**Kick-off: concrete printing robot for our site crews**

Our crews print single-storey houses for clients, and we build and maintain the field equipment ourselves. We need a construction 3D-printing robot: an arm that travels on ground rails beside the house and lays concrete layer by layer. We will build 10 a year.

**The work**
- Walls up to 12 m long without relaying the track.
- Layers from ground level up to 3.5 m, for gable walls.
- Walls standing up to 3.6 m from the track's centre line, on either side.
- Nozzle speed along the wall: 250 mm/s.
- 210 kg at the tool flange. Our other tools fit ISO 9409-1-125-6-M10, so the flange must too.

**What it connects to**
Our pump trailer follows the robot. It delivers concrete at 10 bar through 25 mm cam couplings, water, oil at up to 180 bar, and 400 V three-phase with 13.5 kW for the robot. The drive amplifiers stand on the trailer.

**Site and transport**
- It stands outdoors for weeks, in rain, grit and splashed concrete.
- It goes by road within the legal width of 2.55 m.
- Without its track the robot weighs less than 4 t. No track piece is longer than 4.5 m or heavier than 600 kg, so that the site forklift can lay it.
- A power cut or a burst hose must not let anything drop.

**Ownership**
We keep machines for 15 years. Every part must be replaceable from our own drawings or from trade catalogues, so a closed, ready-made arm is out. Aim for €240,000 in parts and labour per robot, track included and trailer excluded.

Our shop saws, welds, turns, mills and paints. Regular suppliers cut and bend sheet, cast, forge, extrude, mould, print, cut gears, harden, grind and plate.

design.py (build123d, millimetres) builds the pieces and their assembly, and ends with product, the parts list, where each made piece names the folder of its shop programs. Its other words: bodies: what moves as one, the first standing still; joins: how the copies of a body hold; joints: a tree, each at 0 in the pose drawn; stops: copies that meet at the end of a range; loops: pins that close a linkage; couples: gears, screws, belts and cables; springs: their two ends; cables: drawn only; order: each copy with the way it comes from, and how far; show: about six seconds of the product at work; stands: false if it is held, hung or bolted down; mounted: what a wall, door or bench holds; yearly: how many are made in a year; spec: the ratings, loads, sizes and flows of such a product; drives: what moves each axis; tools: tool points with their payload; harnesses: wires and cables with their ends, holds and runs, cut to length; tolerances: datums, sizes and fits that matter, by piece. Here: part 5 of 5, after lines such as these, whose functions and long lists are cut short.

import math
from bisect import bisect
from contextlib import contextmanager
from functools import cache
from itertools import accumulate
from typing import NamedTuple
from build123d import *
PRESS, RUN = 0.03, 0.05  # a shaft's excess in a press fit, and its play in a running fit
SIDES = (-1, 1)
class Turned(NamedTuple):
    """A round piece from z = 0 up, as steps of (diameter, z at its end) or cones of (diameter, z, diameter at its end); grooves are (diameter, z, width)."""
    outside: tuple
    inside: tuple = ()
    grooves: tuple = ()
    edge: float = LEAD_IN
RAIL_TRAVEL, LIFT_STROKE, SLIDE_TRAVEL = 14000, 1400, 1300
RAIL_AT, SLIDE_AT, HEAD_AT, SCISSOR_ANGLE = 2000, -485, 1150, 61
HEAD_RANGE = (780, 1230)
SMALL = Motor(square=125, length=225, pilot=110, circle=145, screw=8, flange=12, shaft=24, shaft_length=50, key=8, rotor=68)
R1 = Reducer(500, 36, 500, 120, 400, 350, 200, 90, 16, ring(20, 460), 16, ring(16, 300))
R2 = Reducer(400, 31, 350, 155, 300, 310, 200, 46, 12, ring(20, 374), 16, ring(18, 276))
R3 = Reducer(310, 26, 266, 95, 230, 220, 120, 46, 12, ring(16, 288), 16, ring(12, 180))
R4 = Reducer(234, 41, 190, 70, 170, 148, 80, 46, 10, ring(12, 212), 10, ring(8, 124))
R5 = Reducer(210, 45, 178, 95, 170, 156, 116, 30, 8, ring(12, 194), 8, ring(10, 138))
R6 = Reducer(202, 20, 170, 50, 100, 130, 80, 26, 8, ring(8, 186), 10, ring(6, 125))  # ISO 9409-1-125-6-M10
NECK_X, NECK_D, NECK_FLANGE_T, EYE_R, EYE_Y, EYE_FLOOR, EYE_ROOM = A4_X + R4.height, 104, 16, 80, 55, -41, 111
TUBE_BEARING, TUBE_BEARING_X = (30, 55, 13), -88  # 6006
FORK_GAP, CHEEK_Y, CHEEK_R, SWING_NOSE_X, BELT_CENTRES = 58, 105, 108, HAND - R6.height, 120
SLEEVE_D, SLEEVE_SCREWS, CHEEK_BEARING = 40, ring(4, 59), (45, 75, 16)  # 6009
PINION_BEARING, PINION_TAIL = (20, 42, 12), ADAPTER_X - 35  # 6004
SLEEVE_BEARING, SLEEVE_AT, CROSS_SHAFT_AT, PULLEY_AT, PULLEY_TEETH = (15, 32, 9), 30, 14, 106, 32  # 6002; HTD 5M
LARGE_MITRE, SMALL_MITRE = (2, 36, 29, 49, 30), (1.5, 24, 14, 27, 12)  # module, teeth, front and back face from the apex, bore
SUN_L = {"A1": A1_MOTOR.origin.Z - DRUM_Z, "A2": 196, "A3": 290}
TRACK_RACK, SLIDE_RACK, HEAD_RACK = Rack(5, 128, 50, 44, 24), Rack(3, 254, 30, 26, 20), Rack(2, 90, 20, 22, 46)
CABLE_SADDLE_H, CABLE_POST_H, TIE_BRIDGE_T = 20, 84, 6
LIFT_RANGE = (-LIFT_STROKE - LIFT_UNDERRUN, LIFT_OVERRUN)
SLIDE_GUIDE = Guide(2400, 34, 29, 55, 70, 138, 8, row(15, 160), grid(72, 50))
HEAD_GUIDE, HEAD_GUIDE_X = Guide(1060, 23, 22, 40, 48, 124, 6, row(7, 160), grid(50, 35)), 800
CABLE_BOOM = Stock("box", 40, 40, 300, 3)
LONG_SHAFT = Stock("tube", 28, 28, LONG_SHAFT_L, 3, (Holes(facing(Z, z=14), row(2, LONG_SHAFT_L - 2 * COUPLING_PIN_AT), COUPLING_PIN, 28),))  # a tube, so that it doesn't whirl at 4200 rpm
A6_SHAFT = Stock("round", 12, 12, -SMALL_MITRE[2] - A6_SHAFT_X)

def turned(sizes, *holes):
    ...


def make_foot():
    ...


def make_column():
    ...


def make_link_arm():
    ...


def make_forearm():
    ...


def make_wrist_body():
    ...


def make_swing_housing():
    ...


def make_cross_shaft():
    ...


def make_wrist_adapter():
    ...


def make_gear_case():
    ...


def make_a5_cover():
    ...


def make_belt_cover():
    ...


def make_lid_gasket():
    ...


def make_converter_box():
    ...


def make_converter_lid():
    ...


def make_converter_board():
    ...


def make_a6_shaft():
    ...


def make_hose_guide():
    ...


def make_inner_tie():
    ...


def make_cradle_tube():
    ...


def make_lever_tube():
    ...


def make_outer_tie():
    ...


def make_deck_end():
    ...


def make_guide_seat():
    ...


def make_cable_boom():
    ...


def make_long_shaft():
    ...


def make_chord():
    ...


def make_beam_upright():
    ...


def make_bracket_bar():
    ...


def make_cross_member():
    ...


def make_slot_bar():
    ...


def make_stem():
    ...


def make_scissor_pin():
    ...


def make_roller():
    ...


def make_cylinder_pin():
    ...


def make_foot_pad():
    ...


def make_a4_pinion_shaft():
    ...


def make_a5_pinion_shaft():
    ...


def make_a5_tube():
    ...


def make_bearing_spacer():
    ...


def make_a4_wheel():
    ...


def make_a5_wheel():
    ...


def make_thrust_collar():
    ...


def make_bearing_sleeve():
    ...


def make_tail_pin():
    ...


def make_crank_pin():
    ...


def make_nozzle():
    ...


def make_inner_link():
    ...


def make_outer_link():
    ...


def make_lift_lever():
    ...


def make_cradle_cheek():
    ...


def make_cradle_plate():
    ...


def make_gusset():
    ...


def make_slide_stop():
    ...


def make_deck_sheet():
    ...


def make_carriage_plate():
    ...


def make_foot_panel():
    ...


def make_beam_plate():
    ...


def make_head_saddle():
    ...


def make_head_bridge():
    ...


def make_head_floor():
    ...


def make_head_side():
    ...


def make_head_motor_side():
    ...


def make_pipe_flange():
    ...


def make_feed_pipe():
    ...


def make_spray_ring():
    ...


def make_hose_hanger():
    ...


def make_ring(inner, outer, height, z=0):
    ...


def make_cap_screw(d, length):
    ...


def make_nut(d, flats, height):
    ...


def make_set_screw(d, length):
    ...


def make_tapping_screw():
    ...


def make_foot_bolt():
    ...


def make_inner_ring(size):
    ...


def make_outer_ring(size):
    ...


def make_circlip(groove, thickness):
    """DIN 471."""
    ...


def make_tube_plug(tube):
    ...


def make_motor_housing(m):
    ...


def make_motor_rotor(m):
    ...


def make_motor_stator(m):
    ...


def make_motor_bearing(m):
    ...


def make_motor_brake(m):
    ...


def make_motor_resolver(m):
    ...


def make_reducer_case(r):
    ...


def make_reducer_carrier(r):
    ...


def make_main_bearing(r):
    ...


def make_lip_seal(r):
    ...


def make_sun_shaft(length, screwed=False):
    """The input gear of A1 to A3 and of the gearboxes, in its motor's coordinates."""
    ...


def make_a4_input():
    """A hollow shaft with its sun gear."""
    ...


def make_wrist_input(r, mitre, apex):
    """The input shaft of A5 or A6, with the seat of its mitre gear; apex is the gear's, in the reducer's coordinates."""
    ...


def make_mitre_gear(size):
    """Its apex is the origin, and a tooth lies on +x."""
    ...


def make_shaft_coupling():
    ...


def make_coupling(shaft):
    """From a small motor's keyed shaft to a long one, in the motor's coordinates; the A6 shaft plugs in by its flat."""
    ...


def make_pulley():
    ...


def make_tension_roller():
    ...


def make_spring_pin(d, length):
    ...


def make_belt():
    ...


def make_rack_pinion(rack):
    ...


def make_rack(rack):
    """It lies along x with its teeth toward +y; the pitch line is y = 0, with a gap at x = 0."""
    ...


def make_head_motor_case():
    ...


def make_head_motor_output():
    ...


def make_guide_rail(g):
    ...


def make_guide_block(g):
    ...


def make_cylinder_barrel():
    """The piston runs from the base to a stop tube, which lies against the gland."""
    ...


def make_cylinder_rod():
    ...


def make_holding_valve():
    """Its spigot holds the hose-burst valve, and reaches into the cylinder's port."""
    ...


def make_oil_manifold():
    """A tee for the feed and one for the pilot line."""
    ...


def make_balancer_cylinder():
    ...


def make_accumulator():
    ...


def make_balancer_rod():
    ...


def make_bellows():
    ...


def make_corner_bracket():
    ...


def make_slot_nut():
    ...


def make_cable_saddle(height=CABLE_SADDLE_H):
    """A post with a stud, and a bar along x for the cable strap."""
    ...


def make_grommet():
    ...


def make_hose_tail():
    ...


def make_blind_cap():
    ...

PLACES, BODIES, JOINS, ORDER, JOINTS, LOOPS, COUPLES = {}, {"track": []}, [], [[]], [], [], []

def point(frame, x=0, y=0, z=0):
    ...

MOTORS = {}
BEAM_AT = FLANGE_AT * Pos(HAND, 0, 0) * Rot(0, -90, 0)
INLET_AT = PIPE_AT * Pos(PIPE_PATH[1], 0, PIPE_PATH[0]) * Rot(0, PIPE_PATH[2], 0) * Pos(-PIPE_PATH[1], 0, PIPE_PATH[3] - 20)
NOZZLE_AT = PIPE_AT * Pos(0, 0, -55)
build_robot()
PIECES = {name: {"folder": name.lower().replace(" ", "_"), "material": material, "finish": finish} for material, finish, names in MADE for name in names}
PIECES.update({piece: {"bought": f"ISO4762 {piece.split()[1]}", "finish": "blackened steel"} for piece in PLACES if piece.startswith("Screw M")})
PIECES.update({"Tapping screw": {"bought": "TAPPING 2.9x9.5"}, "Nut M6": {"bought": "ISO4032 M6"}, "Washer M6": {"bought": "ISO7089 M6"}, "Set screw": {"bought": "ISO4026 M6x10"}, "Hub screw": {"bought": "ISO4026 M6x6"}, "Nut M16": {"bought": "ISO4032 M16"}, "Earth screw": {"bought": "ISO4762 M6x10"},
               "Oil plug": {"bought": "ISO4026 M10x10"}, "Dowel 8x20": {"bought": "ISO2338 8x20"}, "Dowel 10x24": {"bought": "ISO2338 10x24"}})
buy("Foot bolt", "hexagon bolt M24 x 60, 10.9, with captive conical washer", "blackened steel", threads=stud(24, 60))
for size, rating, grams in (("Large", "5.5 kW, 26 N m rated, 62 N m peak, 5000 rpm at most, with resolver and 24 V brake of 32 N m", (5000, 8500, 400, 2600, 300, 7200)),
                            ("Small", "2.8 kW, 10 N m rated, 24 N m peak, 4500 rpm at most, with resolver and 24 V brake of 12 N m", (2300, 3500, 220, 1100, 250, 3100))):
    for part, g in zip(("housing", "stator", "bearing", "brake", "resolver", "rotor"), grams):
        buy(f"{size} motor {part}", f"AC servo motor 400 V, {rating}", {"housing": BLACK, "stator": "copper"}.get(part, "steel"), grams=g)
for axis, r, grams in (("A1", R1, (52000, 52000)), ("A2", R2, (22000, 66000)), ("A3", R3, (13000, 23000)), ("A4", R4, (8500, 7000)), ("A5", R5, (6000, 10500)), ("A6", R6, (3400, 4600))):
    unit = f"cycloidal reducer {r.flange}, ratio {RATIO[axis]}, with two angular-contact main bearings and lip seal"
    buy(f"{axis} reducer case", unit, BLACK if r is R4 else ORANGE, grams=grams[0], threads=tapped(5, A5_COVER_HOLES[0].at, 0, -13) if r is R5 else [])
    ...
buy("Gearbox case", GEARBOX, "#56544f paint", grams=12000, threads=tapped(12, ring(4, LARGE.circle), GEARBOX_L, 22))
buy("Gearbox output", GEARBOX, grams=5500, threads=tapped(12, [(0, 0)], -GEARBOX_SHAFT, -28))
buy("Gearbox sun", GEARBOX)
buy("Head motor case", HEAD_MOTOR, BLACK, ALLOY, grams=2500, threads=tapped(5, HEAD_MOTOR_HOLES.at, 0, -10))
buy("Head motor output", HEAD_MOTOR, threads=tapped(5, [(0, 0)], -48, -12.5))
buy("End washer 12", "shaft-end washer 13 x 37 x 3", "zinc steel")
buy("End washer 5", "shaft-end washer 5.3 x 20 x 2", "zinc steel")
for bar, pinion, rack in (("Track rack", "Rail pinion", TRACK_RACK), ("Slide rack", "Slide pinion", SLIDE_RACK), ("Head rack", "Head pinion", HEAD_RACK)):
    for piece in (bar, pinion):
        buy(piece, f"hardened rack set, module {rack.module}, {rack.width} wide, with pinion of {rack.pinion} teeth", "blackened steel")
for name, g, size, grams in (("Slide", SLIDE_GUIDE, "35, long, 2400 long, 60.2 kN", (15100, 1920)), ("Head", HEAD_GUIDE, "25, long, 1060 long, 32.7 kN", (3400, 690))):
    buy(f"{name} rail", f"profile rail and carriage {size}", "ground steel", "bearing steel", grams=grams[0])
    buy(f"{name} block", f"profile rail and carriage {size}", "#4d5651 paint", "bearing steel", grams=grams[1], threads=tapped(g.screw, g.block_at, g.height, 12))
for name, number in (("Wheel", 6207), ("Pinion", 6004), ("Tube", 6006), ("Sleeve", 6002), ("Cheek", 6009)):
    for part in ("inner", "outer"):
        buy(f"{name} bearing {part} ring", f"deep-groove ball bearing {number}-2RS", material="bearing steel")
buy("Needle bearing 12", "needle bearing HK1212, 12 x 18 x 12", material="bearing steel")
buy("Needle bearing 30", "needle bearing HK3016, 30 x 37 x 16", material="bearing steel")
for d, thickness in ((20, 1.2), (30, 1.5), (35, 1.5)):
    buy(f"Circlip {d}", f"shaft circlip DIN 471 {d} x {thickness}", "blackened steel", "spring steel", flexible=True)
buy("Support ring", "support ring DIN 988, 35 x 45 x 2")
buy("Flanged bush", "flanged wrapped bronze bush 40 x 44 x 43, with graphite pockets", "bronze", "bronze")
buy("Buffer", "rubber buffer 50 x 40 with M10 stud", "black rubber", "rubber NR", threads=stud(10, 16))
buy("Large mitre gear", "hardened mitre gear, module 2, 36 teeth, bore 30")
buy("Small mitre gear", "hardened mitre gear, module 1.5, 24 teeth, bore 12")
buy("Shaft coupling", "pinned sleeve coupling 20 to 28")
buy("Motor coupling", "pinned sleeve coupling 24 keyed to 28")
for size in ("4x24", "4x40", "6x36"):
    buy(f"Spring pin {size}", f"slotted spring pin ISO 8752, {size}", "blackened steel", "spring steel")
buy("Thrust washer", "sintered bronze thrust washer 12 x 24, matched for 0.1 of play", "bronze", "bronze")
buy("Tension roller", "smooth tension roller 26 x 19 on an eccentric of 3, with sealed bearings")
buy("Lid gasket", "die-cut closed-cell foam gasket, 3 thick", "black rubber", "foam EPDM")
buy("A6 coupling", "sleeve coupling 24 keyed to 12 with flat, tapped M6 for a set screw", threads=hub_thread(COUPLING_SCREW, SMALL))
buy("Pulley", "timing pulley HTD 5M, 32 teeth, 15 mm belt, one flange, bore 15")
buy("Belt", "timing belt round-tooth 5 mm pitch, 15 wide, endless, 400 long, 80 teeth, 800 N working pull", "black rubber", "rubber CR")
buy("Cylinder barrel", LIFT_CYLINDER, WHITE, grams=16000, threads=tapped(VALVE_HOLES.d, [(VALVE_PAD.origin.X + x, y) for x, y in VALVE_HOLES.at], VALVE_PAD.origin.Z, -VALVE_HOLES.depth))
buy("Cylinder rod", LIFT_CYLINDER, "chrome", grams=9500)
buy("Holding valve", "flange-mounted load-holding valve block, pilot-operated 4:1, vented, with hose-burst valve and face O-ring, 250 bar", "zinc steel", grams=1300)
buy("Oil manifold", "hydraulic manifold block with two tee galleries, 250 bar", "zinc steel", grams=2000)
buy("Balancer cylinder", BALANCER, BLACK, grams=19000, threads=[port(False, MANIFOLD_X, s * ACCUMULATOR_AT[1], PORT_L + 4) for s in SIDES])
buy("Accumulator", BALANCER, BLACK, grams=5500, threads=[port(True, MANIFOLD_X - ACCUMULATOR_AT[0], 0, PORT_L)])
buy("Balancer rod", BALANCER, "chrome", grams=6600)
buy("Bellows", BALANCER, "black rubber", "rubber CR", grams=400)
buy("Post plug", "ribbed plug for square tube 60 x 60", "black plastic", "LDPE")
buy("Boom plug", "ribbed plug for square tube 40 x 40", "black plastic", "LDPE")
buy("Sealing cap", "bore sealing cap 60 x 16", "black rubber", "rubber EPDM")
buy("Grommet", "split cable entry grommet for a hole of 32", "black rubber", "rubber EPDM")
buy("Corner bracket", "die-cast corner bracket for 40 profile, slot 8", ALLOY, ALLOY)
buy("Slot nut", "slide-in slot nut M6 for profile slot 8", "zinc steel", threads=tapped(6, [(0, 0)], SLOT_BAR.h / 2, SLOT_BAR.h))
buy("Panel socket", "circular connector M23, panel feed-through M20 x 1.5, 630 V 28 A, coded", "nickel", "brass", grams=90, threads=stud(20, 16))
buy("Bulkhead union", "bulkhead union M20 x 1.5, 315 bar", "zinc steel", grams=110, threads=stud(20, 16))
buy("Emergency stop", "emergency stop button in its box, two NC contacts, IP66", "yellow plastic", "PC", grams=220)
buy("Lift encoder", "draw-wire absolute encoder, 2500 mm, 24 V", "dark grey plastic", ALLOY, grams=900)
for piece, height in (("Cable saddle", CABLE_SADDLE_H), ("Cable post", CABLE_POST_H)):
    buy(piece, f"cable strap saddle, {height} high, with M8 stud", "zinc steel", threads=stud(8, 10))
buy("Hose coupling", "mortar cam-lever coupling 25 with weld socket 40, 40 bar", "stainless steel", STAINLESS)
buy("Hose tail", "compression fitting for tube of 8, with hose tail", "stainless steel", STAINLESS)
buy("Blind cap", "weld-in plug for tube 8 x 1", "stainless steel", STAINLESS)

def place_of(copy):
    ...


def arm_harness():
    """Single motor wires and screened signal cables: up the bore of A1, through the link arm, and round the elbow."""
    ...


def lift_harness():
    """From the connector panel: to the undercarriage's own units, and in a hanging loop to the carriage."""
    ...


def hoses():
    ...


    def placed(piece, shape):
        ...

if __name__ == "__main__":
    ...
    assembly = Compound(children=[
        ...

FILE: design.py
        *placed("Inner tie", make_inner_tie()),  # Inner tie
        *placed("Inner link", make_inner_link()),  # Inner link
        *placed("Scissor pin", make_scissor_pin()),  # Scissor pin
        *placed("Cradle tube", make_cradle_tube()),  # Cradle tube
        *placed("Cradle cheek", make_cradle_cheek()),  # Cradle cheek
        *placed("Outer link", make_outer_link()),  # Outer link
        *placed("Cradle plate", make_cradle_plate()),  # Cradle plate
        *placed("Oil manifold", make_oil_manifold()),  # Oil manifold
        *placed("Screw M8x50", make_cap_screw(8, 50)),  # Screw M8x50
        *placed("Roller", make_roller()),  # Roller
        *placed("Lever tube", make_lever_tube()),  # Lever tube
        *placed("Lift lever", make_lift_lever()),  # Lift lever
        *placed("Outer tie", make_outer_tie()),  # Outer tie
        *placed("Cylinder barrel", make_cylinder_barrel()),  # Cylinder barrel
        *placed("Cylinder rod", make_cylinder_rod()),  # Cylinder rod
        *placed("Cylinder pin", make_cylinder_pin()),  # Cylinder pin
        *placed("Circlip 30", make_circlip(28.6, 1.5)),  # Circlip 30
        *placed("Holding valve", make_holding_valve()),  # Holding valve
        *placed("Deck end", make_deck_end()),  # Deck end
        *placed("Deck sheet", make_deck_sheet()),  # Deck sheet
        *placed("Guide seat", make_guide_seat()),  # Guide seat
        *placed("Slide rail", make_guide_rail(SLIDE_GUIDE)),  # Slide rail
        *placed("Screw M8x30", make_cap_screw(8, 30)),  # Screw M8x30
        *placed("Slide stop", make_slide_stop()),  # Slide stop
        *placed("Gusset", make_gusset()),  # Gusset
        *placed("Slide rack", make_rack(SLIDE_RACK)),  # Slide rack
        *placed("Screw M8x45", make_cap_screw(8, 45)),  # Screw M8x45
        *placed("Slide block", make_guide_block(SLIDE_GUIDE)),  # Slide block
        *placed("Carriage plate", make_carriage_plate()),  # Carriage plate
        *placed("Foot pad", make_foot_pad()),  # Foot pad
        *placed("Cable boom", make_cable_boom()),  # Cable boom
        *placed("Boom plug", make_tube_plug(CABLE_BOOM)),  # Boom plug
        *placed("Screw M8x25", make_cap_screw(8, 25)),  # Screw M8x25
        *placed("Slide pinion", make_rack_pinion(SLIDE_RACK)),  # Slide pinion
        *placed("A1 reducer input", make_sun_shaft(SUN_L["A1"], screwed=True)),  # A1 reducer input
        *placed("A2 reducer input", make_sun_shaft(SUN_L["A2"], screwed=True)),  # A2 reducer input
        *placed("A3 reducer input", make_sun_shaft(SUN_L["A3"], screwed=True)),  # A3 reducer input
        *placed("Column", make_column()),  # Column
        *placed("Cable post", make_cable_saddle(CABLE_POST_H)),  # Cable post
        *placed("Cable saddle", make_cable_saddle()),  # Cable saddle
        *placed("A1 reducer case", make_reducer_case(R1)),  # A1 reducer case
        *placed("A1 reducer carrier", make_reducer_carrier(R1)),  # A1 reducer carrier
        *placed("A1 main bearing", make_main_bearing(R1)),  # A1 main bearing
        *placed("A1 lip seal", make_lip_seal(R1)),  # A1 lip seal
        *placed("Screw M16x60", make_cap_screw(16, 60)),  # Screw M16x60
        *placed("Foot", make_foot()),  # Foot
        *placed("Link arm", make_link_arm()),  # Link arm
        *placed("A2 reducer case", make_reducer_case(R2)),  # A2 reducer case
        *placed("A2 reducer carrier", make_reducer_carrier(R2)),  # A2 reducer carrier
        *placed("A2 main bearing", make_main_bearing(R2)),  # A2 main bearing
        *placed("A2 lip seal", make_lip_seal(R2)),  # A2 lip seal
        *placed("Screw M12x50", make_cap_screw(12, 50)),  # Screw M12x50
        *placed("Screw M16x70", make_cap_screw(16, 70)),  # Screw M16x70
        *placed("Forearm", make_forearm()),  # Forearm
        *placed("A3 reducer case", make_reducer_case(R3)),  # A3 reducer case
        *placed("A3 reducer carrier", make_reducer_carrier(R3)),  # A3 reducer carrier
        *placed("A3 main bearing", make_main_bearing(R3)),  # A3 main bearing
        *placed("A3 lip seal", make_lip_seal(R3)),  # A3 lip seal
        *placed("Screw M12x45", make_cap_screw(12, 45)),  # Screw M12x45
        *placed("Wrist adapter", make_wrist_adapter()),  # Wrist adapter
        *placed("Pinion bearing inner ring", make_inner_ring(PINION_BEARING)),  # Pinion bearing inner ring
        *placed("Pinion bearing outer ring", make_outer_ring(PINION_BEARING)),  # Pinion bearing outer ring
        *placed("A4 pinion shaft", make_a4_pinion_shaft()),  # A4 pinion shaft
        *placed("Circlip 20", make_circlip(19, 1.2)),  # Circlip 20
        *placed("A5 pinion shaft", make_a5_pinion_shaft()),  # A5 pinion shaft
        *placed("Dowel 8x20", make_ring(0, 8, 20)),  # Dowel 8x20
        *placed("Shaft coupling", make_shaft_coupling()),  # Shaft coupling
        *placed("Long shaft", make_long_shaft()),  # Long shaft
        *placed("Motor coupling", make_coupling(LONG_SHAFT)),  # Motor coupling
        *placed("Spring pin 6x36", make_spring_pin(6, 36)),  # Spring pin 6x36
        *placed("Small motor housing", make_motor_housing(SMALL)),  # Small motor housing
        *placed("Small motor stator", make_motor_stator(SMALL)),  # Small motor stator
        *placed("Small motor bearing", make_motor_bearing(SMALL)),  # Small motor bearing
        *placed("Small motor brake", make_motor_brake(SMALL)),  # Small motor brake
        *placed("Small motor resolver", make_motor_resolver(SMALL)),  # Small motor resolver
        *placed("Small motor rotor", make_motor_rotor(SMALL)),  # Small motor rotor
        *placed("A6 coupling", make_coupling(A6_SHAFT)),  # A6 coupling
        *placed("Hub screw", make_set_screw(6, 6)),  # Hub screw
        *placed("Screw M10x70", make_cap_screw(10, 70)),  # Screw M10x70
        *placed("Gear case", make_gear_case()),  # Gear case
        *placed("Wrist body", make_wrist_body()),  # Wrist body
        *placed("Large mitre gear", make_mitre_gear(LARGE_MITRE)),  # Large mitre gear
        *placed("A5 tube", make_a5_tube()),  # A5 tube
        *placed("Tube bearing inner ring", make_inner_ring(TUBE_BEARING)),  # Tube bearing inner ring
        *placed("Tube bearing outer ring", make_outer_ring(TUBE_BEARING)),  # Tube bearing outer ring
        *placed("Bearing spacer", make_bearing_spacer()),  # Bearing spacer
        *placed("Needle bearing 12", make_ring(12 + RUN, 18 + PRESS, 12)),  # Needle bearing 12
        *placed("A4 reducer input", make_a4_input()),  # A4 reducer input
        *placed("A4 reducer case", make_reducer_case(R4)),  # A4 reducer case
        *placed("A4 reducer carrier", make_reducer_carrier(R4)),  # A4 reducer carrier
        *placed("A4 main bearing", make_main_bearing(R4)),  # A4 main bearing
        *placed("A4 lip seal", make_lip_seal(R4)),  # A4 lip seal
        *placed("Needle bearing 30", make_ring(30 + RUN, 37 + PRESS, 16)),  # Needle bearing 30
        *placed("A4 wheel", make_a4_wheel()),  # A4 wheel
        *placed("A5 wheel", make_a5_wheel()),  # A5 wheel
        *placed("Small mitre gear", make_mitre_gear(SMALL_MITRE)),  # Small mitre gear
        *placed("Thrust washer", make_ring(12.1, 24, 1.9)),  # Thrust washer
        *placed("A6 shaft", make_a6_shaft()),  # A6 shaft
        *placed("Spring pin 4x24", make_spring_pin(4, 24)),  # Spring pin 4x24
        *placed("Thrust collar", make_thrust_collar()),  # Thrust collar
        *placed("Screw M10x160", make_cap_screw(10, 160)),  # Screw M10x160
        *placed("Swing housing", make_swing_housing()),  # Swing housing
        *placed("Cross shaft", make_cross_shaft()),  # Cross shaft
        *placed("Sleeve bearing inner ring", make_inner_ring(SLEEVE_BEARING)),  # Sleeve bearing inner ring
        *placed("Sleeve bearing outer ring", make_outer_ring(SLEEVE_BEARING)),  # Sleeve bearing outer ring
        *placed("Bearing sleeve", make_bearing_sleeve()),  # Bearing sleeve
        *placed("Screw M5x16", make_cap_screw(5, 16)),  # Screw M5x16
        *placed("Cheek bearing inner ring", make_inner_ring(CHEEK_BEARING)),  # Cheek bearing inner ring
        *placed("Cheek bearing outer ring", make_outer_ring(CHEEK_BEARING)),  # Cheek bearing outer ring
        *placed("A5 reducer input", make_wrist_input(R5, LARGE_MITRE, EYE_Y + R5.height)),  # A5 reducer input
        *placed("A5 reducer case", make_reducer_case(R5)),  # A5 reducer case
        *placed("A5 reducer carrier", make_reducer_carrier(R5)),  # A5 reducer carrier
        *placed("A5 main bearing", make_main_bearing(R5)),  # A5 main bearing
        *placed("A5 lip seal", make_lip_seal(R5)),  # A5 lip seal
        *placed("Screw M8x90", make_cap_screw(8, 90)),  # Screw M8x90
        *placed("A5 cover", make_a5_cover()),  # A5 cover
        *placed("Screw M5x25", make_cap_screw(5, 25)),  # Screw M5x25
        *placed("Oil plug", make_set_screw(10, 10)),  # Oil plug

        *placed("A6 reducer input", make_wrist_input(R6, SMALL_MITRE, BELT_CENTRES - SWING_NOSE_X)),  # A6 reducer input
        *placed("A6 reducer case", make_reducer_case(R6)),  # A6 reducer case
        *placed("A6 reducer carrier", make_reducer_carrier(R6)),  # A6 reducer carrier
        *placed("A6 main bearing", make_main_bearing(R6)),  # A6 main bearing
        *placed("A6 lip seal", make_lip_seal(R6)),  # A6 lip seal
        *placed("Pulley", make_pulley()),  # Pulley
        *placed("Spring pin 4x40", make_spring_pin(4, 40)),  # Spring pin 4x40
        *placed("Belt", make_belt()),  # Belt
        *placed("Tension roller", make_tension_roller()),  # Tension roller
        *placed("Screw M6x25", make_cap_screw(6, 25)),  # Screw M6x25
        *placed("Belt cover", make_belt_cover()),  # Belt cover
        *placed("Screw M6x35", make_cap_screw(6, 35)),  # Screw M6x35
        *placed("Hose hanger", make_hose_hanger()),  # Hose hanger
        *placed("Nut M16", make_nut(16, 24, 14.8)),  # Nut M16
        *placed("Converter box", make_converter_box()),  # Converter box
        *placed("Washer M6", make_ring(6.4, 12, 1.6)),  # Washer M6
        *placed("Screw M6x16", make_cap_screw(6, 16)),  # Screw M6x16
        *placed("Grommet", make_grommet()),  # Grommet
        *placed("Converter board", make_converter_board()),  # Converter board
        *placed("Tapping screw", make_tapping_screw()),  # Tapping screw
        *placed("Foot panel", make_foot_panel()),  # Foot panel
        *placed("Lid gasket", make_lid_gasket()),  # Lid gasket
        *placed("Converter lid", make_converter_lid()),  # Converter lid
        *placed("Balancer cylinder", make_balancer_cylinder()),  # Balancer cylinder
        *placed("Accumulator", make_accumulator()),  # Accumulator
        *placed("Balancer rod", make_balancer_rod()),  # Balancer rod
        *placed("Bellows", make_bellows()),  # Bellows
        *placed("Tail pin", make_tail_pin()),  # Tail pin
        *placed("Crank pin", make_crank_pin()),  # Crank pin
        *placed("Sealing cap", turned(Turned(((60, 16),), edge=3))),  # Sealing cap
        *placed("Foot bolt", make_foot_bolt()),  # Foot bolt
        *placed("Dowel 10x24", make_ring(0, 10, 24)),  # Dowel 10x24
        *placed("Beam plate", make_beam_plate()),  # Beam plate
        *placed("Screw M10x30", make_cap_screw(10, 30)),  # Screw M10x30
        *placed("Chord", make_chord()),  # Chord
        *placed("Beam upright", make_beam_upright()),  # Beam upright
        *placed("Bracket bar", make_bracket_bar()),  # Bracket bar
        *placed("Corner bracket", make_corner_bracket()),  # Corner bracket
        *placed("Screw M6x60", make_cap_screw(6, 60)),  # Screw M6x60
        *placed("Screw M6x55", make_cap_screw(6, 55)),  # Screw M6x55
        *placed("Nut M6", make_nut(6, 10, 5.2)),  # Nut M6
        *placed("Slot nut", make_slot_nut()),  # Slot nut
        *placed("Cross member", make_cross_member()),  # Cross member
        *placed("Screw M8x55", make_cap_screw(8, 55)),  # Screw M8x55
        *placed("Slot bar", make_slot_bar()),  # Slot bar
        *placed("Head rail", make_guide_rail(HEAD_GUIDE)),  # Head rail
        *placed("Head rack", make_rack(HEAD_RACK)),  # Head rack
        *placed("Screw M6x30", make_cap_screw(6, 30)),  # Screw M6x30
        *placed("Head block", make_guide_block(HEAD_GUIDE)),  # Head block
        *placed("Head floor", make_head_floor()),  # Head floor
        *placed("Stem", make_stem()),  # Stem
        *placed("Pipe flange", make_pipe_flange()),  # Pipe flange
        *placed("Spray ring", make_spray_ring()),  # Spray ring
        *placed("Screw M8x20", make_cap_screw(8, 20)),  # Screw M8x20
        *placed("Feed pipe", make_feed_pipe()),  # Feed pipe
        *placed("Nozzle", make_nozzle()),  # Nozzle
        *placed("Set screw", make_set_screw(6, 10)),  # Set screw
        *placed("Hose tail", make_hose_tail()),  # Hose tail
        *placed("Blind cap", make_blind_cap()),  # Blind cap
        *placed("Head motor side", make_head_motor_side()),  # Head motor side
        *placed("Head side", make_head_side()),  # Head side
        *placed("Screw M6x20", make_cap_screw(6, 20)),  # Screw M6x20
        *placed("Head saddle", make_head_saddle()),  # Head saddle
        *placed("Head motor output", make_head_motor_output()),  # Head motor output
        *placed("Head motor case", make_head_motor_case()),  # Head motor case
        *placed("Screw M5x20", make_cap_screw(5, 20)),  # Screw M5x20
        *placed("Head pinion", make_rack_pinion(HEAD_RACK)),  # Head pinion
        *placed("End washer 5", make_ring(5.3, 20, 2)),  # End washer 5
        *placed("Head bridge", make_head_bridge()),  # Head bridge
        *placed("Hose guide", make_hose_guide()),  # Hose guide
    ])

product = {
    "name": "Rail-borne concrete printing robot: six-axis arm on a scissor lift",
    "yearly": 10,
    "pieces": PIECES,
    "bodies": BODIES,
    "joins": JOINS,
    "joints": JOINTS,
    "loops": LOOPS,
    "couples": COUPLES,
    "stops": [{"joint": "rail", "at": -RAIL_AT, "between": ["Tube cap-1", "Buffer-1"]}, {"joint": "rail", "at": RAIL_TRAVEL - RAIL_AT, "between": ["Tube cap-2", "Buffer-3"]},
              *({"joint": "lift", "at": end, "between": ["Cylinder rod-1", "Cylinder barrel-1"]} for end in LIFT_RANGE),  # the other three pistons land with this one
              *({"joint": "slide", "at": s * SLIDE_TRAVEL / 2 - SLIDE_AT, "between": ["Carriage plate-1", f"Buffer-{6 + s}"]} for s in SIDES),
              *({"joint": "head", "at": x - HEAD_AT, "between": ["Stem-3", f"Cross member-{k}"]} for k, x in enumerate(HEAD_RANGE, 7))],
    # The bellows fold with the balancer's rod and carry no load
    "springs": [{"copy": "Bellows-1", "from": ["balancer", point(place_of("Bellows-1"))], "to": ["balancer rod", point(place_of("Bellows-1"), z=214)]}],
    "drives": [{"joint": "lift", "by": ["Cylinder barrel-1", "Cylinder rod-1"], "rated": 40000, "peak": 52000, "speed": 25, "brake": True},  # all four cylinders at 140 and 180 bar, held by their valves
               {"joint": "head", "by": ["Head motor case-1", "Head motor output-1"], "rated": 450, "peak": 900, "speed": 300, "brake": True},
               # Motor torque x ratio x 0.85 (0.78 to 0.83 in the wrist); the gearboxes limit rail and slide, and the belt limits the peak of A6.
               # The balancer adds about 7000 to A2 at full reach. The motor of A6 turns with A5 as well as with A4
               *({"joint": axis, "by": MOTORS[axis][2], "rated": rated, "peak": peak, "speed": speed, "brake": True, **more} for axis, rated, peak, speed, more in (
                   ("rail", 5000, 12000, 300, {}), ("slide", 3000, 8000, 300, {}), ("A1", 4600, 11000, 123, {}), ("A2", 5650, 13450, 115, {}), ("A3", 5550, 13250, 112, {}),
                   ("A4", 1150, 2750, 179, {}), ("A5", 1180, 2800, 172, {"with": "A4"}), ("A6", 690, 1400, 219, {"with": "A4"})))],
    "tools": [{"on": "A6 reducer carrier-1", "at": point(BEAM_AT), "payload_kg": 210}],  # beam and head take 55 of it
    "harnesses": [arm_harness(), lift_harness()],
    "cables": hoses(),
    "order": ORDER[0],
    "show": [{"move": {"A1": 18, "A6": -25, "head": -250, "slide": 200}, "seconds": 1.5},
             {"move": {"A1": -12, "A2": -12, "A3": -6, "A5": 18, "A6": 20, "slide": 700, "rail": 500}, "seconds": 2},
             {"move": {"lift": -750, "A4": 22, "A5": 24, "A6": -20, "head": 60, "rail": 900}, "seconds": 2},
             {"move": {axis: 0 for axis in ("rail", "lift", "slide", "A1", "A2", "A3", "A4", "A5", "A6", "head")}, "seconds": 2}],
    "tolerances": {"together": [["Wrist adapter", "Gear case"]]},  # their dowel holes are finish-reamed as a pair, from the adapter's back
    "stands": False,
    "mounted": [f"Sleeper-{k + 1}" for k in range(len(PLACES["Sleeper"]))],  # by two M16 anchors each
    "spec": {"grams": 5252000, "volts": 400, "watts": 13500, "use": "outdoor", "mates": [["A6 reducer carrier-1", "PCD 125"]],
             "flows": [{"of": "concrete", "bar": 10, "in": point(INLET_AT, z=95), "out": point(NOZZLE_AT, z=5), "bore": 25}]},
}
